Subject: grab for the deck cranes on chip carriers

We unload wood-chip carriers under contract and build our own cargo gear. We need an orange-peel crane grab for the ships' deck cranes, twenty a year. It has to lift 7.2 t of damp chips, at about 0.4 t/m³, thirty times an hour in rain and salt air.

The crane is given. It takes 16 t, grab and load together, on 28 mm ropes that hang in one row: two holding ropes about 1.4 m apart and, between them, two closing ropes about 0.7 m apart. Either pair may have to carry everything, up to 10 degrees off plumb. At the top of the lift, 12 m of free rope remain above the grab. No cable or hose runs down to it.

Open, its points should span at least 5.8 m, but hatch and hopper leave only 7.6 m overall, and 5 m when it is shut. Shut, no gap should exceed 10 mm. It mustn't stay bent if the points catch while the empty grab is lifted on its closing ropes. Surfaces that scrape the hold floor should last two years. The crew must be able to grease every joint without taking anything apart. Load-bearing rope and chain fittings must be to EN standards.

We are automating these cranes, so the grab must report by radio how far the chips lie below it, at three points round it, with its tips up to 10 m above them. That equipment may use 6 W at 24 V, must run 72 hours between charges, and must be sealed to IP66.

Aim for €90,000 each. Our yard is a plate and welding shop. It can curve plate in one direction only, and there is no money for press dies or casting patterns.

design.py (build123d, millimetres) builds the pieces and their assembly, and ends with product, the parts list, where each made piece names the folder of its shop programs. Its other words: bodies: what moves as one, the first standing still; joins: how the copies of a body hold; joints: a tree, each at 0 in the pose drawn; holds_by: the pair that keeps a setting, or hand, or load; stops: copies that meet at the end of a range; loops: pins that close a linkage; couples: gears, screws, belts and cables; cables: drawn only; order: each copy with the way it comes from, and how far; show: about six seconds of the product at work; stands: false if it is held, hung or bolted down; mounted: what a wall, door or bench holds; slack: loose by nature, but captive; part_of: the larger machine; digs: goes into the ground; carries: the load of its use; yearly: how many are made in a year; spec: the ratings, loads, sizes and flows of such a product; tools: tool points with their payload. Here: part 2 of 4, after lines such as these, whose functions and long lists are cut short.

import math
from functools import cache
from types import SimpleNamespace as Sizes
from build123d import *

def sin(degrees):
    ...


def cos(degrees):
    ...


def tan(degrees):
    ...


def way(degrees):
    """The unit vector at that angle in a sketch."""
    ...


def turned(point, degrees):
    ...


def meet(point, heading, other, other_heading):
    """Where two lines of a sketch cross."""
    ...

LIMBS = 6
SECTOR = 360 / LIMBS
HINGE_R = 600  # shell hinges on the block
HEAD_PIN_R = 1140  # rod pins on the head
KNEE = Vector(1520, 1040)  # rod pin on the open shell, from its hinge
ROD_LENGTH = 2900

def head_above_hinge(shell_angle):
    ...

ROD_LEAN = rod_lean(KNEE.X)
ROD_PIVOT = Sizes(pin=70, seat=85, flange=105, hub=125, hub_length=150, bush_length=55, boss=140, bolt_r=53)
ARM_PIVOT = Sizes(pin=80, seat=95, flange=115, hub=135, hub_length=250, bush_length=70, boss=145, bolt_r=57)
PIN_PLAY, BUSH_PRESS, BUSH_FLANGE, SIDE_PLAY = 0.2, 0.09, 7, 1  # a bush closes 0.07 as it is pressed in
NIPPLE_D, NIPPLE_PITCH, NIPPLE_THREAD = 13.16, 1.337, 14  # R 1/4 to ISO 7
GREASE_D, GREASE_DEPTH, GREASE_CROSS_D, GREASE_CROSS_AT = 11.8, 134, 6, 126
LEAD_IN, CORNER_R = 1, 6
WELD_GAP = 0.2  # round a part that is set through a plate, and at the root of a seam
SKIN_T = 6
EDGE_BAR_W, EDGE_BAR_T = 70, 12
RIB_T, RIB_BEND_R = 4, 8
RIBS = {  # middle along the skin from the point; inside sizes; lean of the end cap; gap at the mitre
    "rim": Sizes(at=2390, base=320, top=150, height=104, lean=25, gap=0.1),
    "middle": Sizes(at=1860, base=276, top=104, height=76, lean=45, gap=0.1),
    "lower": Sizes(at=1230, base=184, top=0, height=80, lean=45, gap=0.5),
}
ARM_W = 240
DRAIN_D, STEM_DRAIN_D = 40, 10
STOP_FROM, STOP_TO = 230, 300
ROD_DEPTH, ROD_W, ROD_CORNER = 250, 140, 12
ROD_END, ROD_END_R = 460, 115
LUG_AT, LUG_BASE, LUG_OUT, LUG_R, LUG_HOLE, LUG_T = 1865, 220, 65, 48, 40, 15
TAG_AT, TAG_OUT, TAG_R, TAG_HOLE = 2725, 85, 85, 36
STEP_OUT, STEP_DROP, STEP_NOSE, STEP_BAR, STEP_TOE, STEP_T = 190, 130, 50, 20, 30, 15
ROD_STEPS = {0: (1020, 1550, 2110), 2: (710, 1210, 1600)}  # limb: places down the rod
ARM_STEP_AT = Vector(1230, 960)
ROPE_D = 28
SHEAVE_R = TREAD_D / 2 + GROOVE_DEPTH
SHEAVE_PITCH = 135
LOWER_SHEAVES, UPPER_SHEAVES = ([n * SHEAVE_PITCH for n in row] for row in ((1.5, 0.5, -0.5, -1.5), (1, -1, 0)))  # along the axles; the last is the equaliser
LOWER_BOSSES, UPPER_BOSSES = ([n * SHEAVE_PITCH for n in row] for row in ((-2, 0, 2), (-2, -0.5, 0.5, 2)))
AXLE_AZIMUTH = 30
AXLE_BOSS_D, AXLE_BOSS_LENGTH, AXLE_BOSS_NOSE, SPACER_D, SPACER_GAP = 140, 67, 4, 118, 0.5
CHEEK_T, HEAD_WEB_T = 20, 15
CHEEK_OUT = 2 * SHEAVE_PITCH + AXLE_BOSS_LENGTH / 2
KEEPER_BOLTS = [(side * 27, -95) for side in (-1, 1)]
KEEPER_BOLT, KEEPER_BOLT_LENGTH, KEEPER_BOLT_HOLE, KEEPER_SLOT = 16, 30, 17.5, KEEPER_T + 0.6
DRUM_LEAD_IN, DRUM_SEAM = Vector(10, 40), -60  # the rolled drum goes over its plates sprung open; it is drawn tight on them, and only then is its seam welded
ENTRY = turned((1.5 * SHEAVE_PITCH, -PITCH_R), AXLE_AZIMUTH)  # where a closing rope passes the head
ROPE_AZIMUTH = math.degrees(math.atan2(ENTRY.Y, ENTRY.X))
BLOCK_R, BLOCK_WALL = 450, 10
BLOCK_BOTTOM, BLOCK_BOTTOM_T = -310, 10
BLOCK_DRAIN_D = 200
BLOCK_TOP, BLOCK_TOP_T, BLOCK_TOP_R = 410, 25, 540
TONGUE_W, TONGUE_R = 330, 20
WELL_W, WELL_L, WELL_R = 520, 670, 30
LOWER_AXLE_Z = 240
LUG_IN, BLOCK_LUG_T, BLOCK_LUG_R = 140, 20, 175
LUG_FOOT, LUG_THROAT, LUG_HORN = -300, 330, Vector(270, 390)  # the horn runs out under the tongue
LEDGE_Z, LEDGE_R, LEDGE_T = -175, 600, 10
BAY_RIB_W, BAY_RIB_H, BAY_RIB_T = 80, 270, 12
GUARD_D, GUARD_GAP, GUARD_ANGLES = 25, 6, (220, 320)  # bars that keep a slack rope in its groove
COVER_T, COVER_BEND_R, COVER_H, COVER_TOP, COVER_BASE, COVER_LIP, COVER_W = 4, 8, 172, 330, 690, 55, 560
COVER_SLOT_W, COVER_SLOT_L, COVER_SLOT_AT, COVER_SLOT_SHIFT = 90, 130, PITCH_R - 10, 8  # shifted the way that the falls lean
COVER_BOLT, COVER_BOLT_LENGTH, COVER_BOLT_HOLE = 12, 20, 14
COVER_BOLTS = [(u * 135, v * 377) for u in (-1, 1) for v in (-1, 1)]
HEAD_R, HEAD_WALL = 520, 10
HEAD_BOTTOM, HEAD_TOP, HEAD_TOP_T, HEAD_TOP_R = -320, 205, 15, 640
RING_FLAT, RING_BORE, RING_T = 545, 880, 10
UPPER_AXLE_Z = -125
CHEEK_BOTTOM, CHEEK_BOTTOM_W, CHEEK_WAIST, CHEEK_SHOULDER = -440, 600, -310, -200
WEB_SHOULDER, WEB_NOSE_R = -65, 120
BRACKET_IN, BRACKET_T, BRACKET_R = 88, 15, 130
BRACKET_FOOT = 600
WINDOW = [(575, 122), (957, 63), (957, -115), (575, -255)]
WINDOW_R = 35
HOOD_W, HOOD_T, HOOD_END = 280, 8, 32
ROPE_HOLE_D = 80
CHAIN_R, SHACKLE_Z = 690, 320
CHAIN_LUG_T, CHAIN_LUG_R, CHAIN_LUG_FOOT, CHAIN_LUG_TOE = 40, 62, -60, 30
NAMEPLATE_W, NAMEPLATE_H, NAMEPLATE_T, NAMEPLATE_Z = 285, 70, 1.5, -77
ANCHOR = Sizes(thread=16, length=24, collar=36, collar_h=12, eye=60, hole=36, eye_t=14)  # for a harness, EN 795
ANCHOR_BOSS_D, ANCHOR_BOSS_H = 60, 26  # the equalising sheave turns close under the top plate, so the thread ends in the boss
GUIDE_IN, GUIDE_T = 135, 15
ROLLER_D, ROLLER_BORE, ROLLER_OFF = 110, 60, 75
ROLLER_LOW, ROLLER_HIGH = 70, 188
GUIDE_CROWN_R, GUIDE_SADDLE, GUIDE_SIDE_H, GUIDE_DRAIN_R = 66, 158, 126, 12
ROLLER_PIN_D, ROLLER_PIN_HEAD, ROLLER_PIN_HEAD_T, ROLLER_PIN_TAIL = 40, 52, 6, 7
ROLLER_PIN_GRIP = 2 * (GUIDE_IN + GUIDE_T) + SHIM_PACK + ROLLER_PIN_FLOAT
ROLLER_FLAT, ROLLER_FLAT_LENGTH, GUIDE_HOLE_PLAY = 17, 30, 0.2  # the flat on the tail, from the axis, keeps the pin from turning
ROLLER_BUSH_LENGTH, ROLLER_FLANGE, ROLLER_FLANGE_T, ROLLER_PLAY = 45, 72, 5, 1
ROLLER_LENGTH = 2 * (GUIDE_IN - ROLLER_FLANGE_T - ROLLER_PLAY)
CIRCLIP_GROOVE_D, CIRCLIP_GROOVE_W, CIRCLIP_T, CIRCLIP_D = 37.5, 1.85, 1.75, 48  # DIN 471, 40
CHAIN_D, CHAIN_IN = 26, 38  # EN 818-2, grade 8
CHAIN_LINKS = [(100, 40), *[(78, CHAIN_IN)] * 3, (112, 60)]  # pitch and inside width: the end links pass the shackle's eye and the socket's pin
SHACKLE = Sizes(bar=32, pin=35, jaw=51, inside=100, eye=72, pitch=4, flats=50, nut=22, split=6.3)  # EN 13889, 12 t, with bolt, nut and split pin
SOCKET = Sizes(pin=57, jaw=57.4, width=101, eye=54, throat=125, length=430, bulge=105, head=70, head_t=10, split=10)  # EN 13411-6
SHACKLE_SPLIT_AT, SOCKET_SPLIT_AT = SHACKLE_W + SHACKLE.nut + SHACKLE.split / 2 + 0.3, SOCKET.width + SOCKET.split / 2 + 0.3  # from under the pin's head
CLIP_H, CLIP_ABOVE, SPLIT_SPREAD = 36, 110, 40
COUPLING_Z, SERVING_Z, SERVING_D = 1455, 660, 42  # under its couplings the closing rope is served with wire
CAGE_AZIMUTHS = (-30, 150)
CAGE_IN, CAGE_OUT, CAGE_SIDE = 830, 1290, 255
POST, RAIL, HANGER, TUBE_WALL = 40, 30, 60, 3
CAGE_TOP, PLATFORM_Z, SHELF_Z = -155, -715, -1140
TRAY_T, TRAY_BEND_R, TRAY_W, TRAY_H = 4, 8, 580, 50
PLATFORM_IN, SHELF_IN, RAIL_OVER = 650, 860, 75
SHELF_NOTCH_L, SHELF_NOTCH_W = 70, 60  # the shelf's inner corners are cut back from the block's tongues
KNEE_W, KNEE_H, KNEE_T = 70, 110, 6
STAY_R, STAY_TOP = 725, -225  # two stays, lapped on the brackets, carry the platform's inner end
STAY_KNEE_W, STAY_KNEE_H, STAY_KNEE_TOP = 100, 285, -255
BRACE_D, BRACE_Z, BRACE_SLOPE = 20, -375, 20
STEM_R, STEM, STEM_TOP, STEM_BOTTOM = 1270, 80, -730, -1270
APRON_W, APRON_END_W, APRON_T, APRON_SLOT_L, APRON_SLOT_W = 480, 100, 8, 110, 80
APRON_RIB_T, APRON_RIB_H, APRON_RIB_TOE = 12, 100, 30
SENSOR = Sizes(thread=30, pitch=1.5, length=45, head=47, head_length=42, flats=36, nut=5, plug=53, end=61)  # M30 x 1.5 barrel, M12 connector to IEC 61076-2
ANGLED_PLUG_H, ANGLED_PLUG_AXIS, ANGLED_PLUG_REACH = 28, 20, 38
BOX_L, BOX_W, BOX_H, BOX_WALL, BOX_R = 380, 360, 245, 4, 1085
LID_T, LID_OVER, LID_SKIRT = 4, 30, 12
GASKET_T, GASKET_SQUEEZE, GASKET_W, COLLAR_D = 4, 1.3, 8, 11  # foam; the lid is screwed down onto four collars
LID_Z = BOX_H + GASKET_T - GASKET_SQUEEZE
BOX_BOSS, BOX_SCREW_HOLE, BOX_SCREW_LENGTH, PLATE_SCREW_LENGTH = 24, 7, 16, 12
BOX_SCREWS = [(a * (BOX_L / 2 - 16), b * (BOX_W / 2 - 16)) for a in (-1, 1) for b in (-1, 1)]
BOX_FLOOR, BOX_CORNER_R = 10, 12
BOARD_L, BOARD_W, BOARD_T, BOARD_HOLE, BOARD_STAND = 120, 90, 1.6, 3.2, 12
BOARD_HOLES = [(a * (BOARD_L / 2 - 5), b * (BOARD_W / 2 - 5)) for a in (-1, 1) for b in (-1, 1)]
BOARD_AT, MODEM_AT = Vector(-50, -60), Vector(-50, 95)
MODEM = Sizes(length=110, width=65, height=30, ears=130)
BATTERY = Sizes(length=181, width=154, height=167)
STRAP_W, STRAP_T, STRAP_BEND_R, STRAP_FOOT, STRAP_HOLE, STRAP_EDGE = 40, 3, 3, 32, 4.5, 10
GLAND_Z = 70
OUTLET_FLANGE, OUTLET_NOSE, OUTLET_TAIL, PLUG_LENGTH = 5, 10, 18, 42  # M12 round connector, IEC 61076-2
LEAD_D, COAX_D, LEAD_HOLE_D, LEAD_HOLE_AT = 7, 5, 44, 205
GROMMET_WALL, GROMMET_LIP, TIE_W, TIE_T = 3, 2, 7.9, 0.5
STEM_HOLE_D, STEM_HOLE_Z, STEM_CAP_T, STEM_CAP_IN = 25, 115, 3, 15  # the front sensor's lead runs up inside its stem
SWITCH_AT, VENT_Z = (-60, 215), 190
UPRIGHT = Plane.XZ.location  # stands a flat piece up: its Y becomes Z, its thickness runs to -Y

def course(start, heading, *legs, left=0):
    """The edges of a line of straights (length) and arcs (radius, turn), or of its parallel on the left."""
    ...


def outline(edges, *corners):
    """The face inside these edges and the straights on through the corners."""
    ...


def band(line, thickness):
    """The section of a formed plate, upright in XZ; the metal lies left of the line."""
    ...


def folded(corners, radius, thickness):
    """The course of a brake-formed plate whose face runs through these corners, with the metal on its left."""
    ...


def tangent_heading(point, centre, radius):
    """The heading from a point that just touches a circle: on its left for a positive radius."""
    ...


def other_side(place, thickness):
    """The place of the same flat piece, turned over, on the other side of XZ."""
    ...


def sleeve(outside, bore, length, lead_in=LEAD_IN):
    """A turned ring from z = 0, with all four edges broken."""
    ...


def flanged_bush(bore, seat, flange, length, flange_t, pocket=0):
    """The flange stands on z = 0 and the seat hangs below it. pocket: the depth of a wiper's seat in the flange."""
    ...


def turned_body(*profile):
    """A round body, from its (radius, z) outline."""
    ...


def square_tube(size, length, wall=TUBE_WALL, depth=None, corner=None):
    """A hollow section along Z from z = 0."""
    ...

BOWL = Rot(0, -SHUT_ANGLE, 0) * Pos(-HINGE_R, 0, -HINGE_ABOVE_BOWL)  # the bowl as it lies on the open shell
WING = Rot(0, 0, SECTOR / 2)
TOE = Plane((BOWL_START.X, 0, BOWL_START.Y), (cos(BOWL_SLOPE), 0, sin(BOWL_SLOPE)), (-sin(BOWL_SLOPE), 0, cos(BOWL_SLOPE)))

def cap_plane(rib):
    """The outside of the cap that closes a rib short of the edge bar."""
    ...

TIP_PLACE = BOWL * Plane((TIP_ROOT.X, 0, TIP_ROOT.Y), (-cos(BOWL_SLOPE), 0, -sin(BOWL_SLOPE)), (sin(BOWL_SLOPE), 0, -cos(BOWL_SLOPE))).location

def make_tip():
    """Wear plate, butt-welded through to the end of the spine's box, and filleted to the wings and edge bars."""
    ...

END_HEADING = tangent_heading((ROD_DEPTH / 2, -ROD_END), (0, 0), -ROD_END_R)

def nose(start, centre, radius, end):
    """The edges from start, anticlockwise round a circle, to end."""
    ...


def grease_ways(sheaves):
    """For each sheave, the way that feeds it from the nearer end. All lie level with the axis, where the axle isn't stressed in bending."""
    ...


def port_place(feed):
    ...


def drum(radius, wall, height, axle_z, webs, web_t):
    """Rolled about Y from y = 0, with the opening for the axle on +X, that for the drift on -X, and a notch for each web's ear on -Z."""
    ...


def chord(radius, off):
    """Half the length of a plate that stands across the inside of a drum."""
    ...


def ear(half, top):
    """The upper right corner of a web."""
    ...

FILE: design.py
def cheek(shape, holes=(), keeper=False, thickness=CHEEK_T):
    """A plate that carries an axle boss at its origin."""
    with BuildPart() as plate:
        with BuildSketch():
            add(shape)
            Circle(AXLE_BOSS_D / 2 + WELD_GAP, mode=Mode.SUBTRACT)
            for at, diameter in [*holes, *((at, KEEPER_BOLT) for at in KEEPER_BOLTS if keeper)]:
                with Locations(at):
                    Circle(diameter / 2, mode=Mode.SUBTRACT)
        extrude(amount=thickness)
    return plate.part


# ================================================================ lower block
GUARDS = [way(angle) * (SHEAVE_R + GUARD_GAP + GUARD_D / 2) for angle in GUARD_ANGLES]


def make_block_drum():
    return drum(BLOCK_R, BLOCK_WALL, BLOCK_TOP - BLOCK_BOTTOM, LOWER_AXLE_Z - BLOCK_BOTTOM, LOWER_BOSSES[1:-1], CHEEK_T)


def make_block_bottom():
    with BuildPart() as bottom:
        with BuildSketch():
            Circle(BLOCK_R)
            Circle(BLOCK_DRAIN_D / 2, mode=Mode.SUBTRACT)
        extrude(amount=BLOCK_BOTTOM_T)
    return bottom.part


def make_block_top():
    with BuildPart() as top:
        with BuildSketch() as plan:
            RegularPolygon(BLOCK_TOP_R, LIMBS, major_radius=False)
            with PolarLocations(0, LIMBS):
                Rectangle(HINGE_R + STOP_TO, TONGUE_W, align=(Align.MIN, Align.CENTER))
            fillet(plan.vertices(), TONGUE_R)
            RectangleRounded(WELL_W, WELL_L, WELL_R, rotation=AXLE_AZIMUTH, mode=Mode.SUBTRACT)
            with Locations(*(turned(at, AXLE_AZIMUTH) for at in COVER_BOLTS)):
                Circle(COVER_BOLT / 2, mode=Mode.SUBTRACT)
        extrude(amount=BLOCK_TOP_T)
    return top.part


def block_cheek(off, keeper=False, web=False):
    half, top, bottom = chord(BLOCK_R - BLOCK_WALL, off), BLOCK_TOP - LOWER_AXLE_Z, GUARDS[0].Y - 2 * GUARD_D
    foot = [(half - DRUM_LEAD_IN.X, bottom), (half, bottom + DRUM_LEAD_IN.Y)]
    shape = Face(Wire.make_polygon([*((-x, y) for x, y in foot[::-1]), *foot, *(ear(half, top) if web else [(half, top)]), (-half, top)]))
    return cheek(shape, [(at, GUARD_D + 2 * WELD_GAP) for at in GUARDS], keeper)


def make_block_cheek():
    return block_cheek(CHEEK_OUT)


def make_block_keeper_cheek():
    return block_cheek(CHEEK_OUT, keeper=True)


def make_block_web():
    return block_cheek(CHEEK_T / 2, web=True)


def make_rope_guard():
    with BuildPart() as bar:
        Cylinder(GUARD_D / 2, 2 * CHEEK_OUT)
    return bar.part


def make_block_lug():
    """Drawn from the hinge."""
    root = math.ceil(10 * math.sqrt(BLOCK_R**2 - LUG_IN**2)) / 10 - HINGE_R
    with BuildPart() as lug:
        with BuildSketch():
            add(outline(nose((root, LUG_FOOT), (0, 0), BLOCK_LUG_R, (BLOCK_LUG_R, LUG_THROAT)), LUG_HORN, (LUG_HORN.X, BLOCK_TOP), (root, BLOCK_TOP)))
            Circle(ARM_PIVOT.boss / 2 + WELD_GAP, mode=Mode.SUBTRACT)
        extrude(amount=BLOCK_LUG_T)
    return lug.part


def make_block_ledge():
    """Ties the lugs of two neighbouring hinges together."""
    lug = turned((0, LUG_IN + BLOCK_LUG_T), -SECTOR / 2)
    near, far = (meet(lug, -SECTOR / 2, Vector(x, 0), 90) for x in (BLOCK_R * cos(SECTOR / 2), LEDGE_R))
    with BuildPart() as ledge:
        with BuildSketch():
            Polygon(near, far, (far.X, -far.Y), (near.X, -near.Y), align=None)
            Circle(BLOCK_R, mode=Mode.SUBTRACT)
        extrude(amount=LEDGE_T)
    return ledge.part


def knee(out, down, thickness):
    """A gusset in the corner under X and beside -Y."""
    with BuildPart() as plate:
        with BuildSketch():
            Polygon((0, 0), (0, -down), (thickness, -down), (out, -thickness), (out, 0), align=None)
        extrude(amount=thickness)
    return plate.part


def make_block_rib():
    return knee(BAY_RIB_W, BAY_RIB_H, BAY_RIB_T)


COVER_CORNERS = [(-COVER_BASE / 2, 0), (-COVER_TOP / 2, COVER_H), (COVER_TOP / 2, COVER_H), (COVER_BASE / 2, 0)]
COVER_SLOPE = math.degrees(math.atan2(COVER_H, (COVER_BASE - COVER_TOP) / 2))


def make_sheave_cover():
    lip = COVER_BASE / 2 + COVER_LIP
    with BuildPart() as cover:
        extrude(band(folded([(-lip, 0), *COVER_CORNERS, (lip, 0)], COVER_BEND_R, COVER_T), COVER_T), amount=COVER_W / 2, both=True)
        for side in (-1, 1):
            slope = Plane((side * COVER_SLOT_AT, 0, (COVER_BASE / 2 - COVER_SLOT_AT) * tan(COVER_SLOPE)), (0, 1, 0), (side * sin(COVER_SLOPE), 0, cos(COVER_SLOPE)))
            with BuildSketch(slope):
                with Locations(*((at + side * COVER_SLOT_SHIFT, 0) for at in LOWER_SHEAVES)):
                    SlotOverall(COVER_SLOT_L, COVER_SLOT_W, rotation=90)
            extrude(amount=2 * COVER_T, both=True, mode=Mode.SUBTRACT)
        with Locations(*((v, u) for u, v in COVER_BOLTS)):
            Cylinder(COVER_BOLT_HOLE / 2, 4 * COVER_T, mode=Mode.SUBTRACT)
    return cover.part


def make_cover_end():
    with BuildPart() as end:
        with BuildSketch() as face:
            Polygon(*COVER_CORNERS[::-1], align=None)
            fillet(face.vertices().group_by(Axis.Y)[-1], COVER_BEND_R)
        extrude(amount=COVER_T)
    return end.part


# ================================================================ head
HOOD_START = Vector(HEAD_TOP_R - HEAD_PIN_R, HEAD_TOP + HEAD_TOP_T - HOOD_T)  # its underside, from the rod pin
HOOD_HEADING = tangent_heading(HOOD_START, (0, 0), BRACKET_R)
HOOD_RUN = math.sqrt(HOOD_START.length**2 - BRACKET_R**2)


def make_head_drum():
    return drum(HEAD_R, HEAD_WALL, HEAD_TOP - HEAD_BOTTOM, UPPER_AXLE_Z - HEAD_BOTTOM, UPPER_BOSSES[1:-1], HEAD_WEB_T)


def make_head_top():
    with BuildPart() as top:
        with BuildSketch():
            Polygon(*(turned((HEAD_TOP_R, side * HOOD_W / 2), k * SECTOR) for k in range(LIMBS) for side in (-1, 1)), align=None)
            with Locations(ENTRY, -ENTRY):
                Circle(ROPE_HOLE_D / 2, mode=Mode.SUBTRACT)
            with PolarLocations(HEAD_R, 2, ROPE_AZIMUTH):
                Rectangle(HEAD_R, CHAIN_LUG_T + 2 * WELD_GAP, align=(Align.MIN, Align.CENTER), mode=Mode.SUBTRACT)
        extrude(amount=HEAD_TOP_T)
    return top.part


def make_head_ring():
    with BuildPart() as ring:
        with BuildSketch():
            RegularPolygon(RING_FLAT, LIMBS, major_radius=False)
            Circle(RING_BORE / 2, mode=Mode.SUBTRACT)
        extrude(amount=RING_T)
    return ring.part


def head_cheek(keeper=False):
    half = chord(HEAD_R - HEAD_WALL, CHEEK_OUT)
    right = [(x, z - UPPER_AXLE_Z) for x, z in ((CHEEK_BOTTOM_W / 2, CHEEK_BOTTOM), (CHEEK_BOTTOM_W / 2, CHEEK_WAIST), (half, CHEEK_SHOULDER), (half, HEAD_TOP))]
    return cheek(Face(Wire.make_polygon([*right, *((-x, y) for x, y in right[::-1])])), keeper=keeper)


def make_head_cheek():
    return head_cheek()


def make_head_keeper_cheek():
    return head_cheek(keeper=True)


def make_head_web():
    """One on each side of the equalising sheave carries the axle."""
    half, top, under = chord(HEAD_R - HEAD_WALL, UPPER_BOSSES[2] + HEAD_WEB_T / 2), HEAD_TOP - UPPER_AXLE_Z, WEB_SHOULDER - UPPER_AXLE_Z
    foot, side = half - DRUM_LEAD_IN.X, under + DRUM_LEAD_IN.Y
    return cheek(outline(nose((-foot, under), (0, 0), WEB_NOSE_R, (foot, under)), (half, side), *ear(half, top), (-half, top), (-half, side)), thickness=HEAD_WEB_T)


def make_head_bracket():
    """Drawn from the rod pin."""
    root = math.ceil(10 * math.sqrt(HEAD_R**2 - BRACKET_IN**2)) / 10 - HEAD_PIN_R
    with BuildPart() as bracket:
        with BuildSketch():
            add(outline(nose((BRACKET_FOOT - HEAD_PIN_R, HEAD_BOTTOM), (0, 0), BRACKET_R, HOOD_START), (HOOD_START.X, HEAD_TOP), (root, HEAD_TOP), (root, HEAD_BOTTOM)))
            Circle(ROD_PIVOT.boss / 2 + WELD_GAP, mode=Mode.SUBTRACT)
            with BuildSketch(mode=Mode.SUBTRACT) as window:
                Polygon(*((r - HEAD_PIN_R, z) for r, z in WINDOW[::-1]), align=None)
                fillet(window.vertices(), WINDOW_R)
        extrude(amount=BRACKET_T)
    return bracket.part


def make_bracket_hood():
    """It runs on round the nose of each bracket, on both sides of the rod."""
    under = tangent_heading((BRACKET_FOOT - HEAD_PIN_R, HEAD_BOTTOM), (0, 0), -BRACKET_R)
    with BuildPart() as hood:
        extrude(band((HOOD_START, HOOD_HEADING, HOOD_RUN, (BRACKET_R, under - 180 - HOOD_HEADING)), HOOD_T), amount=HOOD_W / 2, both=True)
        with BuildSketch(Plane.XZ):
            Rectangle(4 * BRACKET_R, 2 * BRACKET_R, rotation=HOOD_END, align=(Align.CENTER, Align.MAX))
        extrude(amount=BRACKET_IN, both=True, mode=Mode.SUBTRACT)
    return hood.part


def make_chain_lug():
    """Drawn from the shackle's pin."""
    root, foot = HEAD_R - CHAIN_R, CHAIN_LUG_FOOT - SHACKLE_Z
    with BuildPart() as lug:
        with BuildSketch():
            add(outline(nose((root + CHAIN_LUG_TOE, foot), (0, 0), CHAIN_LUG_R, (root, 0)), (root, foot)))
            Circle(SHACKLE.pin / 2 + 1, mode=Mode.SUBTRACT)
        extrude(amount=CHAIN_LUG_T)
    return lug.part


def make_anchor_boss():
    return sleeve(ANCHOR_BOSS_D, ANCHOR.thread, ANCHOR_BOSS_H)


def make_harness_anchor():
    """From under its collar at z = 0."""
    with BuildPart() as anchor:
        add(turned_body((ANCHOR.thread / 2, -ANCHOR.length), (ANCHOR.thread / 2, 0), (ANCHOR.collar / 2, 0), (ANCHOR.collar / 2, ANCHOR.collar_h)))
        with BuildSketch(Plane.XZ):
            with Locations((0, ANCHOR.eye / 2 + 4)):
                Circle(ANCHOR.eye / 2)
                Circle(ANCHOR.hole / 2, mode=Mode.SUBTRACT)
        extrude(amount=ANCHOR.eye_t / 2, both=True)
    return anchor.part


def make_name_plate():
    turn = math.degrees(NAMEPLATE_W / HEAD_R)
    with BuildPart() as plate:
        extrude(band((way(turn / 2) * HEAD_R, turn / 2 - 90, (HEAD_R, -turn)), NAMEPLATE_T), amount=NAMEPLATE_H / 2, both=True)
    return plate.part


# ================================================================ rope guides: two crossed pairs of rollers for each closing rope
GUIDE_OUT = GUIDE_IN + GUIDE_T


def pin_holes(height, locked):
    """Two round holes for the heads of the roller pins, or two with a flat for their tails."""
    with BuildSketch() as holes:
        with Locations((0, height)), GridLocations(2 * ROLLER_OFF, 0, 2, 1):
            Circle((ROLLER_PIN_D + GUIDE_HOLE_PLAY) / 2)
        if locked:
            split(bisect_by=Plane((0, height + ROLLER_FLAT + GUIDE_HOLE_PLAY), z_dir=(0, -1, 0)))
    return holes.sketch


def guide_cheek(locked):
    with BuildPart() as plate:
        with BuildSketch():
            Rectangle(2 * GUIDE_OUT, GUIDE_SADDLE, align=(Align.CENTER, Align.MIN))
            with Locations((0, ROLLER_HIGH)), GridLocations(2 * (GUIDE_OUT - GUIDE_CROWN_R), 0, 2, 1):
                Circle(GUIDE_CROWN_R)
                Rectangle(2 * GUIDE_CROWN_R, ROLLER_HIGH, align=(Align.CENTER, Align.MAX))
            add(pin_holes(ROLLER_HIGH, locked), mode=Mode.SUBTRACT)
        extrude(amount=GUIDE_T)
    return plate.part


def guide_side(locked):
    with BuildPart() as plate:
        with BuildSketch():
            Rectangle(2 * GUIDE_IN, GUIDE_SIDE_H, align=(Align.CENTER, Align.MIN))
            Circle(GUIDE_DRAIN_R, mode=Mode.SUBTRACT)
            add(pin_holes(ROLLER_LOW, locked), mode=Mode.SUBTRACT)
        extrude(amount=GUIDE_T)
    return plate.part


def make_guide_cheek():
    return guide_cheek(locked=False)


def make_guide_lock_cheek():
    return guide_cheek(locked=True)


def make_guide_side():
    return guide_side(locked=False)


def make_guide_lock_side():
    return guide_side(locked=True)


def make_guide_roller():
    return sleeve(ROLLER_D, ROLLER_BORE, ROLLER_LENGTH)


def make_roller_bush():
    return flanged_bush(ROLLER_PIN_D, ROLLER_BORE, ROLLER_FLANGE, ROLLER_BUSH_LENGTH, ROLLER_FLANGE_T)


def make_roller_pin():
    """From under its head at z = 0."""
    with BuildPart() as pin:
        with BuildSketch():
            Circle(ROLLER_PIN_HEAD / 2)
        extrude(amount=ROLLER_PIN_HEAD_T)
        with BuildSketch():
            Circle((ROLLER_PIN_D - PIN_PLAY) / 2)
        extrude(amount=-ROLLER_PIN_GRIP - ROLLER_PIN_TAIL)
        rims = pin.edges().filter_by(GeomType.CIRCLE).sort_by(Axis.Z)
        chamfer([rims[0], rims[-1]], LEAD_IN)
        add(Pos(0, 0, -ROLLER_PIN_GRIP - CIRCLIP_GROOVE_W) * sleeve(ROLLER_PIN_HEAD, CIRCLIP_GROOVE_D, CIRCLIP_GROOVE_W, 0), mode=Mode.SUBTRACT)
        with Locations((0, -ROLLER_FLAT, -ROLLER_PIN_GRIP - ROLLER_PIN_TAIL)):
            Box(ROLLER_PIN_D, ROLLER_PIN_D, ROLLER_FLAT_LENGTH, align=(Align.CENTER, Align.MAX, Align.MIN), mode=Mode.SUBTRACT)
        with Locations((0, 0, ROLLER_PIN_HEAD_T)):
            CounterBoreHole(GREASE_D / 2, NIPPLE_D / 2, NIPPLE_THREAD, GREASE_DEPTH)
        with BuildSketch(Plane.YZ):
            with Locations((0, ROLLER_PIN_HEAD_T - GREASE_CROSS_AT)):
                Circle(GREASE_CROSS_D / 2)  # opens between the two bushes
        extrude(amount=ROLLER_PIN_D, mode=Mode.SUBTRACT)
    return pin.part


# ================================================================ chains and rope fittings, all bought
SHACKLE_TOP = SHACKLE.pin / 2 + SHACKLE.inside
LINK_FEET = [sum(pitch + 1 for pitch, _ in CHAIN_LINKS[:n]) for n in range(len(CHAIN_LINKS))]
CHAIN_Z = SHACKLE_TOP - 0.1
SOCKET_Z = CHAIN_Z + LINK_FEET[-1] + CHAIN_LINKS[-1][0] - SOCKET.pin / 2 - 0.1  # its pin, from the shackle's


def round_bar(edges, diameter):
    """Swept along a course that stands in XZ."""
    path = UPRIGHT * Wire(edges)
    with BuildPart() as bar:
        with BuildSketch(Plane(edges[0].moved(UPRIGHT) @ 0, z_dir=edges[0].moved(UPRIGHT) % 0)):
            Circle(diameter / 2)
        sweep(path=path)
    return bar.part


def link(bar, pitch, inside):
    """In XZ, with the inside of its lower end at z = 0."""
    r, straight = (inside + bar) / 2, pitch - inside
    return round_bar(course((r, inside / 2), 90, straight, (r, 180), straight, (r, 180)), bar)


def make_holding_chain():
    with BuildPart() as chain:
        for n, (foot, sizes) in enumerate(zip(LINK_FEET, CHAIN_LINKS)):
            add(Pos(0, 0, foot) * Rot(0, 0, 90 * n) * link(CHAIN_D, *sizes))
    return chain.part


def make_shackle():
    """Its pin lies along X."""
    r = (SHACKLE.jaw + SHACKLE.bar) / 2 + 1
    straight = SHACKLE_TOP + SHACKLE.bar / 2 - r - SHACKLE.pin / 2 - 5
    with BuildPart() as shackle:
        add(round_bar(course((r, SHACKLE.pin / 2 + 5), 90, straight, (r, 180), straight), SHACKLE.bar))
        with Locations((r, 0), (-r, 0)):
            Cylinder(SHACKLE.eye / 2, SHACKLE.bar + 2, rotation=(0, 90, 0))
        Cylinder(SHACKLE.pin / 2, 6 * r, rotation=(0, 90, 0), mode=Mode.SUBTRACT)
    return shackle.part


def hex_nut(flats, thread, height):
    with BuildPart() as nut:
        with BuildSketch():
            RegularPolygon(flats / 2, 6, major_radius=False)
            Circle(thread / 2, mode=Mode.SUBTRACT)
        extrude(amount=height)
    return nut.part


def cross_drilled_pin(head, head_t, diameter, split, split_at):
    """From under its head at z = 0; the hole for the split pin lies along X."""
    with BuildPart() as pin:
        extrude(head, amount=head_t)
        with BuildSketch():
            Circle(diameter / 2)
        extrude(amount=-split_at - 1.5 * split)
        with Locations((0, 0, -split_at)):
            Cylinder(split / 2, 2 * diameter, rotation=(0, 90, 0), mode=Mode.SUBTRACT)
    return pin.part


def make_shackle_pin():
    return cross_drilled_pin(RegularPolygon(SHACKLE.flats / 2, 6, major_radius=False), SHACKLE.nut, SHACKLE.pin, SHACKLE.split, SHACKLE_SPLIT_AT)


def make_socket_pin():
    return cross_drilled_pin(Circle(SOCKET.head / 2), SOCKET.head_t, SOCKET.pin, SOCKET.split, SOCKET_SPLIT_AT)


def split_pin(size, through):
    """ISO 1234, along Z through the middle of a pin of that diameter, with its legs spread."""
    wire = size / 2 - 0.2
    with BuildPart() as pin:
        Cylinder(wire, through + size)
        with BuildSketch(Plane.XZ):
            with Locations((0, through / 2 + 0.9 * size)):
                Circle(0.9 * size)
                Circle(0.9 * size - wire, mode=Mode.SUBTRACT)
            for side in (-1, 1):
                with Locations(Pos(0, -through / 2) * Rot(0, 0, side * SPLIT_SPREAD)):
                    Rectangle(wire, 1.5 * size, align=(Align.CENTER, Align.MAX))
        extrude(amount=wire / 2, both=True)
    return pin.part


def make_wedge_socket():
    """EN 13411-6, for 28 mm rope, with its wedge inside. The pin lies along Y, and the rope leaves along Z."""
    s = SOCKET
    with BuildPart() as socket:
        with BuildSketch(Plane.XZ):
            mouth = [(s.eye + 6, s.length - 25), (s.eye - 25, s.length), (-s.eye, s.length)]
            belly = [(8 - s.bulge, 0.72 * s.length), (-s.bulge, 0.6 * s.length), (-s.eye, 0.52 * s.length)]
            add(outline(course((-s.eye, 0), -90, (s.eye, 180)), *mouth, *belly))
        extrude(amount=s.width / 2, both=True)
        chamfer(socket.faces().filter_by(Axis.Y).edges(), 8)
        Box(4 * s.eye, s.jaw, 2 * s.throat, mode=Mode.SUBTRACT)
        Cylinder(s.pin / 2, 2 * s.width, rotation=(90, 0, 0), mode=Mode.SUBTRACT)
        with BuildSketch(Plane.XY.offset(s.length)):
            with Locations((-ROPE_D / 2 - 1, 0)):
                SlotOverall(2 * ROPE_D + 8, ROPE_D + 4)
        extrude(amount=-s.length / 4, mode=Mode.SUBTRACT)
    return socket.part


def make_rope_clip():
    """Holds the tail of a holding rope beside it, a hand above the socket; both run along Z."""
    with BuildPart() as clip:
        with BuildSketch():
            with Locations((-ROPE_D / 2 - 1, 0)):
                RectangleRounded(3 * ROPE_D, 3 * ROPE_D, 20)
            with Locations((0, 0), (-ROPE_D - 2, 0)):
                Circle(ROPE_D / 2, mode=Mode.SUBTRACT)
        extrude(amount=CLIP_H / 2, both=True)
        with BuildSketch(Plane.YZ.offset(ROPE_D - 10)):
            with GridLocations(50, 0, 2, 1):
                RegularPolygon(16, 6)
        extrude(amount=28)
        with BuildSketch(Plane.YZ.offset(ROPE_D - 10)):
            with GridLocations(50, 0, 2, 1):
                Circle(10)
        extrude(amount=70)
    return clip.part


COUPLING_H, COUPLING_LINK = 170, 150


def make_rope_coupling():
    """A pear socket, wedged on each end of the closing rope after reeving, with the link that joins it to the crane's rope."""
    with BuildPart() as coupling:
        with BuildSketch(Plane.XZ) as half:
            Polygon((0, 40), (ROPE_D / 2, 40), (ROPE_D / 2, 0), (30, 0), (66, 0.66 * COUPLING_H), (36, COUPLING_H), (0, COUPLING_H), align=None)
            fillet(half.vertices().sort_by(Axis.X)[-1], 60)
        revolve()
        add(Pos(0, 0, COUPLING_H - 25) * link(CHAIN_D, COUPLING_LINK, CHAIN_IN))
    return coupling.part


# ================================================================ sensor cages: X points away from the centre line
CAGE_END = CAGE_OUT + HANGER / 2
LEG_IN = SHELF_IN + SHELF_NOTCH_L + POST / 2 + TUBE_WALL
BEAM_HALF = (CAGE_IN * sin(SECTOR / 2) - BRACKET_IN - BRACKET_T) / cos(SECTOR / 2)
POST_H = CAGE_TOP - RAIL - PLATFORM_Z
OUTER_RAIL = 2 * (CAGE_SIDE + RAIL_OVER)
SIDE_RAIL = CAGE_OUT - CAGE_IN - (POST + RAIL) / 2
STAY_AT = turned((STAY_R, -BRACKET_IN - BRACKET_T - POST / 2), SECTOR / 2)
HANGERS_AT = ((CAGE_OUT, -CAGE_SIDE), (CAGE_OUT, 0))
BRACE_LENGTH = (CAGE_SIDE - (HANGER + RAIL) / 2) / cos(BRACE_SLOPE)
TRAY_END = TRAY_W - 2 * (TRAY_T + TRAY_BEND_R)
STUBS = (Sizes(size=HANGER, r=CAGE_OUT - 10, length=85, out=180), Sizes(size=STEM, r=CAGE_OUT - 20, length=180, out=0))  # right, left
FOOT_T, FOOT_REACH, FOOT_EDGE = 10, 85, 35
GUARD_H, GUARD_T, GUARD_BEND_R = 130, 4, 8
GUARD_BACK, GUARD_FRONT = 0, FOOT_REACH + FOOT_EDGE + GUARD_T + 2


def make_cage_beam():
    """Mitred to fit between two brackets."""
    with BuildPart() as beam:
        add(Pos(0, 0, -BEAM_HALF - POST) * square_tube(POST, 2 * (BEAM_HALF + POST)))
        for side in (-1, 1):
            split(bisect_by=Plane((0, 0, side * BEAM_HALF), z_dir=(-sin(SECTOR / 2), 0, side * cos(SECTOR / 2))), keep=Keep.BOTTOM)
    return beam.part


def make_cage_side_rail():
    return square_tube(RAIL, SIDE_RAIL)


def make_cage_outer_rail():
    return square_tube(RAIL, OUTER_RAIL)


def make_cage_post():
    return square_tube(RAIL, POST_H)


def make_cage_hanger():
    return square_tube(HANGER, POST_H)


def make_cage_leg():
    return square_tube(POST, PLATFORM_Z - TRAY_T - SHELF_Z)


def make_cage_knee():
    return knee(KNEE_W, KNEE_H, KNEE_T)


def make_cage_stay():
    return square_tube(POST, STAY_TOP - PLATFORM_Z)


def make_stay_knee():
    return knee(STAY_KNEE_W, STAY_KNEE_H, KNEE_T)


def make_cage_brace():
    """Mitred to rise from the hanger to the next post."""
    with BuildPart() as brace:
        Cylinder(BRACE_D / 2, 4 * BRACE_LENGTH)
        for z, keep in ((0, Keep.TOP), (BRACE_LENGTH, Keep.BOTTOM)):
            split(bisect_by=Plane((0, 0, z), z_dir=(-sin(BRACE_SLOPE), 0, cos(BRACE_SLOPE))), keep=keep)
    return brace.part


def tray(length, holes, notched=False):
    """A channel along Y from its outer end, with its flanges down."""
    corners = [(TRAY_W / 2, -TRAY_H), (TRAY_W / 2, 0), (-TRAY_W / 2, 0), (-TRAY_W / 2, -TRAY_H)]
    with BuildPart() as plate:
        extrude(band(folded(corners, TRAY_BEND_R, TRAY_T), TRAY_T), amount=length, dir=(0, 1, 0))
        for at, diameter in holes:
            with Locations(at):
                Hole(diameter / 2)
        if notched:
            with BuildSketch():
                with Locations((-TRAY_W / 2, length), (TRAY_W / 2, length)):
                    RectangleRounded(2 * SHELF_NOTCH_W, 2 * SHELF_NOTCH_L, CORNER_R)
            extrude(amount=-TRAY_H, mode=Mode.SUBTRACT)
    return plate.part


def make_cage_platform():
    """With holes for the leads, and a drain under each stay and hanger."""
    holes = ((LEAD_HOLE_AT, CAGE_IN, LEAD_HOLE_D), (STAY_AT.Y, STAY_AT.X, STEM_DRAIN_D))
    drains = [((y, CAGE_END - x), STEM_DRAIN_D) for x, y in HANGERS_AT]
    return tray(CAGE_END - PLATFORM_IN, [((side * y, CAGE_END - x), diameter) for y, x, diameter in holes for side in (-1, 1)] + drains)


def make_cage_shelf():
    out, across = HANGERS_AT[0]
    drain = ((across, CAGE_END - out), STEM_DRAIN_D)  # the corner hanger drains on through the leg under it
    return tray(CAGE_END - SHELF_IN, [*(((y, CAGE_END - BOX_R - x), BOX_SCREW_HOLE) for x, y in BOX_SCREWS), drain], notched=True)


def make_tray_end():
    with BuildPart() as end:
        with BuildSketch():
            Rectangle(TRAY_END, TRAY_H - TRAY_T, align=(Align.CENTER, Align.MAX))
        extrude(amount=TRAY_T)
    return end.part


def make_short_stub():
    return square_tube(STUBS[0].size, STUBS[0].length)


def make_long_stub():
    return square_tube(STUBS[1].size, STUBS[1].length)


def make_sensor_stem():
    with BuildPart() as stem:
        add(square_tube(STEM, STEM_TOP - STEM_BOTTOM))
        with BuildSketch(Plane.YZ):
            with Locations((0, STEM_HOLE_Z)):
                Circle(STEM_HOLE_D / 2)  # behind the guard
        extrude(amount=STEM, mode=Mode.SUBTRACT)
    return stem.part


def make_stem_cap():
    """Its lip stands on the stem's end at z = 0."""
    with BuildPart() as cap:
        with BuildSketch():
            RectangleRounded(STEM, STEM, 2 * TUBE_WALL)
        extrude(amount=STEM_CAP_T)
        add(Pos(0, 0, -STEM_CAP_IN) * square_tube(STEM - 2 * TUBE_WALL + 0.4, STEM_CAP_IN, corner=TUBE_WALL + 0.2))
        Hole(LEAD_D / 2)
    return cap.part


def make_sensor_foot():
    """Closes a stem from below, with a drain, and holds the sensor beside it."""
    with BuildPart() as foot:
        with BuildSketch():
            with Locations((-STEM / 2, 0)):
                RectangleRounded(STEM / 2 + FOOT_REACH + FOOT_EDGE, STEM, CORNER_R, align=(Align.MIN, Align.CENTER))
            Circle(STEM_DRAIN_D / 2, mode=Mode.SUBTRACT)
            with Locations((FOOT_REACH, 0)):
                Circle(SENSOR.thread / 2, mode=Mode.SUBTRACT)
        extrude(amount=FOOT_T)
    return foot.part


def make_sensor_guard():
    """A channel round the front sensor, whose legs lap the stem."""
    half, back, front = STEM / 2 + GUARD_T, GUARD_BACK, GUARD_FRONT
    with BuildPart() as guard:
        extrude(band(folded([(back, -half), (front, -half), (front, half), (back, half)], GUARD_BEND_R, GUARD_T), GUARD_T), amount=GUARD_H, dir=(0, 1, 0))
    return guard.part


APRON_START = Vector(RING_FLAT, HEAD_BOTTOM - 2)  # its upper face, from the edge of the head's ring to the stem
APRON_END = Vector(STEM_R - STEM / 2, STEM_TOP - 25)
APRON_SLOPE = math.degrees(math.atan2((APRON_END - APRON_START).Y, (APRON_END - APRON_START).X))
APRON_CORNER = APRON_START + Vector(APRON_T * sin(-APRON_SLOPE), 0)
APRON_L = (APRON_END.X - APRON_CORNER.X) / cos(APRON_SLOPE)
APRON_HOLE = Vector(95, 110)


def make_sensor_apron():
    with BuildPart() as apron:
        with BuildSketch():
            Polygon((0, -APRON_W / 2), (APRON_L, -APRON_END_W / 2), (APRON_L, APRON_END_W / 2), (0, APRON_W / 2), align=None)
            with Locations(APRON_HOLE):
                SlotOverall(APRON_SLOT_L, APRON_SLOT_W, rotation=90, mode=Mode.SUBTRACT)  # for the sensor's lead
        extrude(amount=APRON_T)
    return apron.part


def make_apron_rib():
    """Drawn in the head's own heights and radii."""
    on_apron = lambda r: meet(APRON_CORNER, APRON_SLOPE, Vector(r, 0), 90)
    ring = Vector(APRON_CORNER.X, HEAD_BOTTOM)
    with BuildPart() as rib:
        with BuildSketch():
            toe = [(HEAD_R + out, HEAD_BOTTOM + APRON_RIB_H) for out in (APRON_RIB_TOE, 0)]
            Polygon((HEAD_R, HEAD_BOTTOM), ring, APRON_CORNER, on_apron(APRON_END.X), (APRON_END.X, STEM_TOP), *toe, align=None)
        extrude(amount=APRON_RIB_T)
    return rib.part


CONDUIT_D, CONDUIT_WALL, CONDUIT_R = 27, 2, 490
CONDUITS = {"long": (-15, 150), "short": (-80, 35)}  # starting azimuth, sweep


def conduit(sweep_angle):
    with BuildPart() as pipe:
        with BuildSketch(Plane.XZ):
            with Locations((CONDUIT_R, 0)):
                Circle(CONDUIT_D / 2)
                Circle(CONDUIT_D / 2 - CONDUIT_WALL, mode=Mode.SUBTRACT)
        revolve(revolution_arc=sweep_angle)
    return pipe.part


def make_conduit_bush():
    """Its lip stands on the pipe's end at z = 0."""
    bore = CONDUIT_D - 2 * CONDUIT_WALL
    with BuildPart() as bush:
        add(turned_body((bore / 2 + 0.2, -4), (bore / 2 + 0.2, 0), (CONDUIT_D / 2 - 0.5, 0), (CONDUIT_D / 2 - 0.5, 3)))
        Hole(bore / 2 - 1.5)
    return bush.part


def grommet(length, width, plate):
    """Lines a hole or slot in a plate that stands on z = 0."""
    hole = lambda grow: SlotOverall(length + 2 * grow, width + 2 * grow) if length > width else Circle(width / 2 + grow)
    rings = [(GROMMET_LIP, -GROMMET_WALL, GROMMET_WALL), (0, 0, plate), (GROMMET_LIP, plate, GROMMET_WALL)]
    rings = [(Pos(0, 0, z) * (hole(grow) - hole(-GROMMET_WALL)), height) for grow, z, height in rings]
    with BuildPart() as lining:
        for ring, height in rings:
            extrude(ring, amount=height)
    return lining.part


def make_cable_tie():
    """Round a post, and the leads that lie on its +X face."""
    with BuildPart() as tie:
        with BuildSketch():
            with Locations((LEAD_D / 2, 0)):
                RectangleRounded(RAIL + LEAD_D + 2 * TIE_T, RAIL + 2 * TIE_T, TUBE_WALL + TIE_T)
                RectangleRounded(RAIL + LEAD_D, RAIL, TUBE_WALL, mode=Mode.SUBTRACT)
        extrude(amount=TIE_W / 2, both=True)
    return tie.part


def make_long_conduit():
    return conduit(CONDUITS["long"][1])


def make_short_conduit():
    return conduit(CONDUITS["short"][1])


ANTENNA_Z, ANTENNA_OUT, ANTENNA_THREAD = 88, 65, 16
ANTENNA_TAB_W, ANTENNA_TAB_R, ANTENNA_TAB_T = 60, 22, 8


def make_antenna_tab():
    with BuildPart() as tab:
        with BuildSketch():
            add(outline(nose((ANTENNA_TAB_W / 2, 0), (0, ANTENNA_OUT), ANTENNA_TAB_R, (-ANTENNA_TAB_W / 2, 0))))
            with Locations((0, ANTENNA_OUT)):
                Circle(ANTENNA_THREAD / 2, mode=Mode.SUBTRACT)
        extrude(amount=ANTENNA_TAB_T)
    return tab.part


def make_antenna():
    return turned_body((ANTENNA_THREAD / 2, -20), (ANTENNA_THREAD / 2, 0), (14, 0), (14, 25), (9, 35), (7, 165))

def make_cargo_sensor():
    """The barrel points up from the shoulder at z = 0, and ends in an M12 plug."""
    s = SENSOR
    return turned_body((s.head / 2 - 3, -s.head_length), (s.head / 2, 3 - s.head_length), (s.head / 2, 0), (s.thread / 2, 0), (s.thread / 2, s.length), (7.5, s.length), (7.5, s.plug - 4), (6, s.plug - 4), (6, s.end))


def make_sensor_plug():
    """From the face of its coupling nut at z = 0."""
    with BuildPart() as plug:
        add(turned_body((7.5, 0), (7.5, 0.7 * PLUG_LENGTH), (LEAD_D / 2 + 1, PLUG_LENGTH)))
        Cylinder(6, 2 * (SENSOR.end - SENSOR.plug), mode=Mode.SUBTRACT)
    return plug.part


def make_angled_sensor_plug():
    """For the sensor under the shelf; the lead leaves along X."""
    with BuildPart() as plug:
        add(turned_body((7.5, 0), (7.5, ANGLED_PLUG_H)))
        with BuildSketch(Plane.YZ):
            with Locations((0, ANGLED_PLUG_AXIS)):
                Circle(LEAD_D / 2 + 2)
        extrude(amount=ANGLED_PLUG_REACH)
        Cylinder(6, 2 * (SENSOR.end - SENSOR.plug), mode=Mode.SUBTRACT)
    return plug.part


# ================================================================ boxes, from the middle of their undersides
PLATE_L, PLATE_W, PLATE_T = 330, 290, 2
PLATE_SCREWS = [(a * (PLATE_L / 2 - 15), b * (PLATE_W / 2 - 15)) for a in (-1, 1) for b in (-1, 1)]
PLATE_Z = BOX_FLOOR + 6
PLATE_TOP = PLATE_Z + PLATE_T
GLAND_THREAD, VENT_THREAD, BOX_THREAD, INSERT_DEPTH = 16, 12, 6, 14
STANDOFF_D, CLINCH_HOLE, CLINCH_D, CLINCH_H = 4.2, 5.4, 7.9, 2
MODEM_SCREWS = [MODEM_AT + Vector(side * (MODEM.ears / 2 - 5), 0) for side in (-1, 1)]
PAD_T, PAD_SQUEEZE = 6, 1.8  # foam
BATTERY_Z = PLATE_TOP + PAD_T - PAD_SQUEEZE
STRAP_SCREWS = [way(angle) * (span / 2 + STRAP_FOOT - STRAP_EDGE) for angle, span in ((0, BATTERY.length), (90, BATTERY.width), (180, BATTERY.length), (270, BATTERY.width))]


def wall_ports(glands, switch=False):
    """(y, z, thread) of the tapped holes in the wall toward the centre line."""
    return [*((y, GLAND_Z, GLAND_THREAD) for y in glands), (0, VENT_Z, VENT_THREAD), *[(*SWITCH_AT, GLAND_THREAD)] * switch]


def gasket_land():
    with BuildSketch() as land:
        RectangleRounded(BOX_L, BOX_W, BOX_CORNER_R)
        Rectangle(BOX_L - 2 * GASKET_W, BOX_W - 2 * GASKET_W, mode=Mode.SUBTRACT)
        with Locations(*BOX_SCREWS):
            Rectangle(BOX_BOSS, BOX_BOSS)
    return land.sketch


def enclosure(ports):
    with BuildPart() as box:
        with BuildSketch():
            RectangleRounded(BOX_L, BOX_W, BOX_CORNER_R)
        extrude(amount=BOX_H)
        with BuildSketch(Plane.XY.offset(BOX_WALL)):
            RectangleRounded(BOX_L - 2 * BOX_WALL, BOX_W - 2 * BOX_WALL, BOX_CORNER_R - BOX_WALL)
            with Locations(*BOX_SCREWS):
                Rectangle(BOX_BOSS + 2, BOX_BOSS + 2, mode=Mode.SUBTRACT)
        extrude(amount=BOX_H, mode=Mode.SUBTRACT)
        with BuildSketch(Plane.XY.offset(BOX_H)):
            add(gasket_land())
        extrude(amount=-BOX_WALL)
        with BuildSketch(Plane.XY.offset(BOX_H)):
            with Locations(*BOX_SCREWS):
                Circle(COLLAR_D / 2)
        extrude(amount=LID_Z - BOX_H)
        with Locations(*PLATE_SCREWS):
            Cylinder(8, PLATE_Z, align=(Align.CENTER, Align.CENTER, Align.MIN))
        with Locations(*((x, y, PLATE_Z) for x, y in PLATE_SCREWS)):
            Cylinder(BOX_THREAD / 2, 12, align=(Align.CENTER, Align.CENTER, Align.MAX), mode=Mode.SUBTRACT)
        with Locations(*((x, y, z) for x, y in BOX_SCREWS for z in (0, LID_Z))):
            Cylinder(BOX_THREAD / 2, 2 * INSERT_DEPTH, mode=Mode.SUBTRACT)
        for y, z, thread in ports:
            with Locations((-BOX_L / 2, y, z)):
                Cylinder(thread / 2, 3 * BOX_WALL, rotation=(0, 90, 0), mode=Mode.SUBTRACT)
    return box.part


def enclosure_threads(ports):
    tapped = lambda d, pitch, start, end: {"male": False, "d": d, "pitch": pitch, "from": list(start), "to": list(end)}
    return [
        *(tapped(BOX_THREAD, 1, (x, y, z), (x, y, z + deep)) for x, y in BOX_SCREWS for z, deep in ((0, INSERT_DEPTH), (LID_Z, -INSERT_DEPTH))),
        *(tapped(BOX_THREAD, 1, (x, y, PLATE_Z), (x, y, PLATE_Z - 12)) for x, y in PLATE_SCREWS),
        *(tapped(d, 1.5, (-BOX_L / 2, y, z), (BOX_WALL - BOX_L / 2, y, z)) for y, z, d in ports),
    ]


def make_lid_gasket():
    with BuildPart() as gasket:
        with BuildSketch():
            add(gasket_land())
            with Locations(*BOX_SCREWS):
                Circle(COLLAR_D / 2, mode=Mode.SUBTRACT)
        extrude(amount=GASKET_T)
    return gasket.part


def make_box_lid():
    """It overhangs as a rain roof."""
    with BuildPart() as lid:
        with BuildSketch(Plane.XY.offset(LID_T)):
            RectangleRounded(BOX_L + 2 * LID_OVER, BOX_W + 2 * LID_OVER, 16)
        extrude(amount=-LID_T - LID_SKIRT)
        with BuildSketch():
            RectangleRounded(BOX_L + 2 * (LID_OVER - LID_T), BOX_W + 2 * (LID_OVER - LID_T), 12)
        extrude(amount=-LID_SKIRT, mode=Mode.SUBTRACT)
        with Locations(*BOX_SCREWS):
            Hole(3.3)
    return lid.part


def mounting_plate(holes):
    with BuildPart() as plate:
        with BuildSketch():
            RectangleRounded(PLATE_L, PLATE_W, CORNER_R)
            for at, diameter in [*holes, *((at, BOX_SCREW_HOLE) for at in PLATE_SCREWS)]:
                with Locations(at):
                    Circle(diameter / 2, mode=Mode.SUBTRACT)
        extrude(amount=PLATE_T)
    return plate.part


def make_control_plate():
    return mounting_plate([*((BOARD_AT + Vector(at), STANDOFF_D) for at in BOARD_HOLES), *((at, CLINCH_HOLE) for at in MODEM_SCREWS)])


def make_battery_plate():
    return mounting_plate([(at, CLINCH_HOLE) for at in STRAP_SCREWS])


def make_clinch_nut():
    with BuildPart() as nut:
        add(turned_body((CLINCH_HOLE / 2, -0.9), (CLINCH_HOLE / 2, 0), (CLINCH_D / 2, 0), (CLINCH_D / 2, CLINCH_H)))
        Hole(2)
    return nut.part


def make_interface_board():
    with BuildPart() as board:
        with BuildSketch():
            Rectangle(BOARD_L, BOARD_W)
            with Locations(*BOARD_HOLES):
                Circle(BOARD_HOLE / 2, mode=Mode.SUBTRACT)
        extrude(amount=BOARD_T)
    return board.part


def make_radio_modem():
    with BuildPart() as modem:
        with BuildSketch():
            RectangleRounded(MODEM.length, MODEM.width, 4)
        extrude(amount=MODEM.height)
        with BuildSketch():
            RectangleRounded(MODEM.ears, 16, 3)
            with Locations(*(at - MODEM_AT for at in MODEM_SCREWS)):
                Circle(STRAP_HOLE / 2, mode=Mode.SUBTRACT)
        extrude(amount=STRAP_T)
        with Locations((-MODEM.length / 2, 20, MODEM.height / 2)):
            Cylinder(4, 20, rotation=(0, 90, 0))  # SMA socket
        with Locations((0, -MODEM.width / 2, MODEM.height / 2)):
            Box(24, 16, 12)  # keyed plug for supply and RS-485
    return modem.part


def make_battery():
    with BuildPart() as battery:
        with BuildSketch():
            RectangleRounded(BATTERY.length, BATTERY.width, 5)
        extrude(amount=BATTERY.height)
        fillet(battery.edges().group_by(Axis.Z)[-1], 4)
        with Locations(*((15 - BATTERY.length / 2, side * 50, BATTERY.height) for side in (-1, 1))):
            Cylinder(7, 16)
    return battery.part


def make_battery_pad():
    with BuildPart() as pad:
        with BuildSketch():
            RectangleRounded(BATTERY.length, BATTERY.width, 5)
        extrude(amount=PAD_T)
    return pad.part


def hat(span, over=0):
    half, foot, top = span / 2 + 0.2, span / 2 + STRAP_FOOT, BATTERY_Z + BATTERY.height - PLATE_TOP + over
    return [(-foot, 0), (-half, 0), (-half, top), (half, top), (half, 0), (foot, 0)]


CROSS_STRAP, LONG_STRAP = hat(BATTERY.width), hat(BATTERY.length, over=STRAP_T)


def battery_strap(corners):
    with BuildPart() as strap:
        extrude(band(folded(corners, STRAP_BEND_R, STRAP_T), STRAP_T), amount=STRAP_W / 2, both=True)
        with GridLocations(2 * (corners[-1][0] - STRAP_EDGE), 0, 2, 1):
            Cylinder(STRAP_HOLE / 2, 4 * STRAP_T, mode=Mode.SUBTRACT)
    return strap.part


def make_cross_strap():
    return battery_strap(CROSS_STRAP)


def make_long_strap():
    return battery_strap(LONG_STRAP)


def make_cable_gland():
    with BuildPart() as gland:
        add(turned_body((GLAND_THREAD / 2, -8), (GLAND_THREAD / 2, 0), (7.6, 0), (7.6, 5.5), (10.6, 5.5), (10.6, 19), (7.6, 25)))
        with BuildSketch():
            RegularPolygon(9.5, 6, major_radius=False)
        extrude(amount=3.5)
        Hole(3.5)
    return gland.part


def make_battery_socket():
    with BuildPart() as socket:
        add(turned_body((GLAND_THREAD / 2, -OUTLET_TAIL), (GLAND_THREAD / 2, 0), (10, 0), (10, OUTLET_FLANGE), (7.5, OUTLET_FLANGE), (7.5, OUTLET_FLANGE + OUTLET_NOSE)))
        with Locations((0, 0, OUTLET_FLANGE + OUTLET_NOSE)):
            Hole(6, OUTLET_NOSE)
    return socket.part


def make_supply_plug():
    """From the face of its coupling nut at z = 0."""
    return turned_body((6, 2 - OUTLET_NOSE), (6, 0), (7.5, 0), (7.5, 0.7 * PLUG_LENGTH), (LEAD_D / 2 + 1, PLUG_LENGTH))


def make_vent_plug():
    return turned_body((VENT_THREAD / 2, -8), (VENT_THREAD / 2, 0), (8.5, 0), (8.5, 7))


def make_battery_switch():
    return turned_body((GLAND_THREAD / 2, -35), (GLAND_THREAD / 2, 0), (12, 0), (12, 6), (8, 8), (7, 16))


# ================================================================ where the pieces stand
EACH = range(LIMBS)
SIDES = (-1, 1)
ON_AXIS = Vector(0, 0)
BLOCK = Pos(0, 0, -(TIP_PLACE * make_tip()).bounding_box().min.Z)  # the open grab just touches the floor
HEAD = BLOCK * Pos(0, 0, head_above_hinge(0))
SPOKES = [Rot(0, 0, k * SECTOR) for k in EACH]
BAYS = [Rot(0, 0, AXLE_AZIMUTH + k * SECTOR) for k in EACH]
SHELLS = [BLOCK * spoke * Pos(HINGE_R, 0) for spoke in SPOKES]
BOWLS = [shell * BOWL for shell in SHELLS]
WINGS = {side: [bowl * Rot(0, 0, side * SECTOR / 2) for bowl in BOWLS] for side in SIDES}
KNEE_FLAG_TURN = 145  # the flag's bolt lies clear of the gusset
KNEES = [shell * Pos(KNEE.X, 0, KNEE.Y) * Rot(0, KNEE_FLAG_TURN, 0) for shell in SHELLS]
BRACKETS = [HEAD * spoke * Pos(HEAD_PIN_R, 0) for spoke in SPOKES]
RODS = [bracket * Rot(0, -ROD_LEAN, 0) for bracket in BRACKETS]
ROD_EYES = [rod * end for rod in RODS for end in (Pos(), Pos(0, 0, -ROD_LENGTH) * Rot(0, 180, 0))]
ROD_FORKS = [*BRACKETS, *KNEES]
TAG_RODS = (4, 5)
TAG_EYE = Pos(ROD_DEPTH / 2, LUG_T / 2, ROD_END - ROD_LENGTH) * Rot(0, END_HEADING - 90, 0) * Plane((0, 0, ROD_LENGTH - ROD_END - TAG_AT), (0, 0, -1), (0, -1, 0)).location
STANDING_OUT = Plane((STEP_T / 2, 0, 0), (0, -1, 0), (-1, 0, 0)).location
STEPS = [
    *(RODS[k] * Pos(0, -ROD_W / 2, -down) * STANDING_OUT for k, places in ROD_STEPS.items() for down in places),
    *(SHELLS[k] * Pos(ARM_STEP_AT.X, -ARM_W / 2, ARM_STEP_AT.Y) * STANDING_OUT for k in ROD_STEPS),
]
CAPS = {name: [BOWLS[k] * place for k in EACH for right in [WING * cap_plane(rib).offset(-RIB_T).location] for place in (other_side(right, RIB_T), right)] for name, rib in RIBS.items()}

SKIN_TOES, WING_TOES = ([bowl * place for bowl in BOWLS for place in (other_side(right, SKIN_T), right)] for right in (TOE.location, WING * TOE.location))
EDGE_TOES = [bowl * place for bowl in BOWLS for right in [WING * TOE.offset(-EDGE_BAR_T).location] for place in (other_side(right, EDGE_BAR_T), right)]

ALONG_X = Plane.YZ.location  # Z along X, Y up
LOWER_AXLE, UPPER_AXLE = (frame * BAYS[0] * Pos(0, 0, z) * ALONG_X for frame, z in ((BLOCK, LOWER_AXLE_Z), (HEAD, UPPER_AXLE_Z)))
AXLES = (LOWER_AXLE, UPPER_AXLE)
SHEAVES = [frame * Pos(0, 0, at) for frame, row in zip(AXLES, (LOWER_SHEAVES, UPPER_SHEAVES)) for at in row]
SHEAVE_FALLS = (-3, -1, 1, 3, -2, 2, 0)  # rope that passes each sheave, for each unit of the block's travel; the equaliser turns only to share the load
AXLE_BOSSES = [frame * Pos(0, 0, at) for frame, row in zip(AXLES, (LOWER_BOSSES, UPPER_BOSSES)) for at in row]
SPACERS = [frame * Pos(0, 0, side * n * SHEAVE_PITCH) for frame, n in zip(AXLES, (1, 1.5)) for side in (1, -1)]
PORTS = [frame * port_place(feed) for frame, row in zip(AXLES, (LOWER_SHEAVES, UPPER_SHEAVES)) for feed in grease_ways(row)]
COVER = BLOCK * BAYS[0] * Pos(0, 0, BLOCK_TOP + BLOCK_TOP_T) * Rot(0, 0, 90)
DRUM_UP = Rot(90, 0, 0)

ROPE_LINES = [HEAD * Rot(0, 0, ROPE_AZIMUTH + turn) for turn in (0, 180)]
GUIDES = [line * Pos(ENTRY.length, 0, HEAD_TOP + HEAD_TOP_T) for line in ROPE_LINES]
ROLLERS = [guide * Rot(0, 0, turn) * Pos(side * ROLLER_OFF, 0, z) for guide in GUIDES for turn, z in ((90, ROLLER_LOW), (0, ROLLER_HIGH)) for side in SIDES]
CHAINS = [line * Pos(CHAIN_R, 0, SHACKLE_Z) for line in ROPE_LINES]
SOCKETS = [chain * Pos(0, 0, SOCKET_Z) for chain in CHAINS]
CLIPS = [socket * Pos(0, 0, SOCKET.length + CLIP_ABOVE) for socket in SOCKETS]
COUPLINGS = [line * Pos(ENTRY.length, 0, COUPLING_Z) for line in ROPE_LINES]

CAGES = [HEAD * Rot(0, 0, azimuth) for azimuth in CAGE_AZIMUTHS]
POSTS_AT = [[at for at in ((CAGE_IN, -CAGE_SIDE), (CAGE_IN, CAGE_SIDE), (CAGE_OUT, -CAGE_SIDE), (CAGE_OUT, 0), (CAGE_OUT, CAGE_SIDE)) if at != hanger] for hanger in HANGERS_AT]
KNEE_TURNS = ((90, 180), (90, 270))
STAYS = [cage * Pos(STAY_AT.X, side * STAY_AT.Y, PLATFORM_Z) * Rot(0, 0, side * SECTOR / 2) for cage in CAGES for side in SIDES]
STAY_KNEES = [
    stay * Pos(-POST / 2, side * (POST - KNEE_T) / 2, STAY_KNEE_TOP - PLATFORM_Z) * Rot(0, 0, 180) * Pos(0, KNEE_T / 2) * UPRIGHT
    for stay, side in zip(STAYS, SIDES * len(CAGES))
]
BRACES = [
    cage * Plane((x, y + HANGER / 2, BRACE_Z), (0, -sin(BRACE_SLOPE), cos(BRACE_SLOPE)), (0, cos(BRACE_SLOPE), sin(BRACE_SLOPE))).location
    for cage, (x, y) in zip(CAGES, HANGERS_AT)
]
ALONG_Y = Rot(-90, 0, 0)  # Z along Y
FRONT = HEAD * Rot(0, 0, -90)
APRON = FRONT * Pos(APRON_CORNER.X, 0, APRON_CORNER.Y) * Rot(0, -APRON_SLOPE, 0) * Pos(0, 0, -APRON_T)
STUB_ENDS = [cage * Pos(stub.r, 0, SHELF_Z - TRAY_T - stub.length) * Rot(0, 0, stub.out) for cage, stub in zip(CAGES, STUBS)]
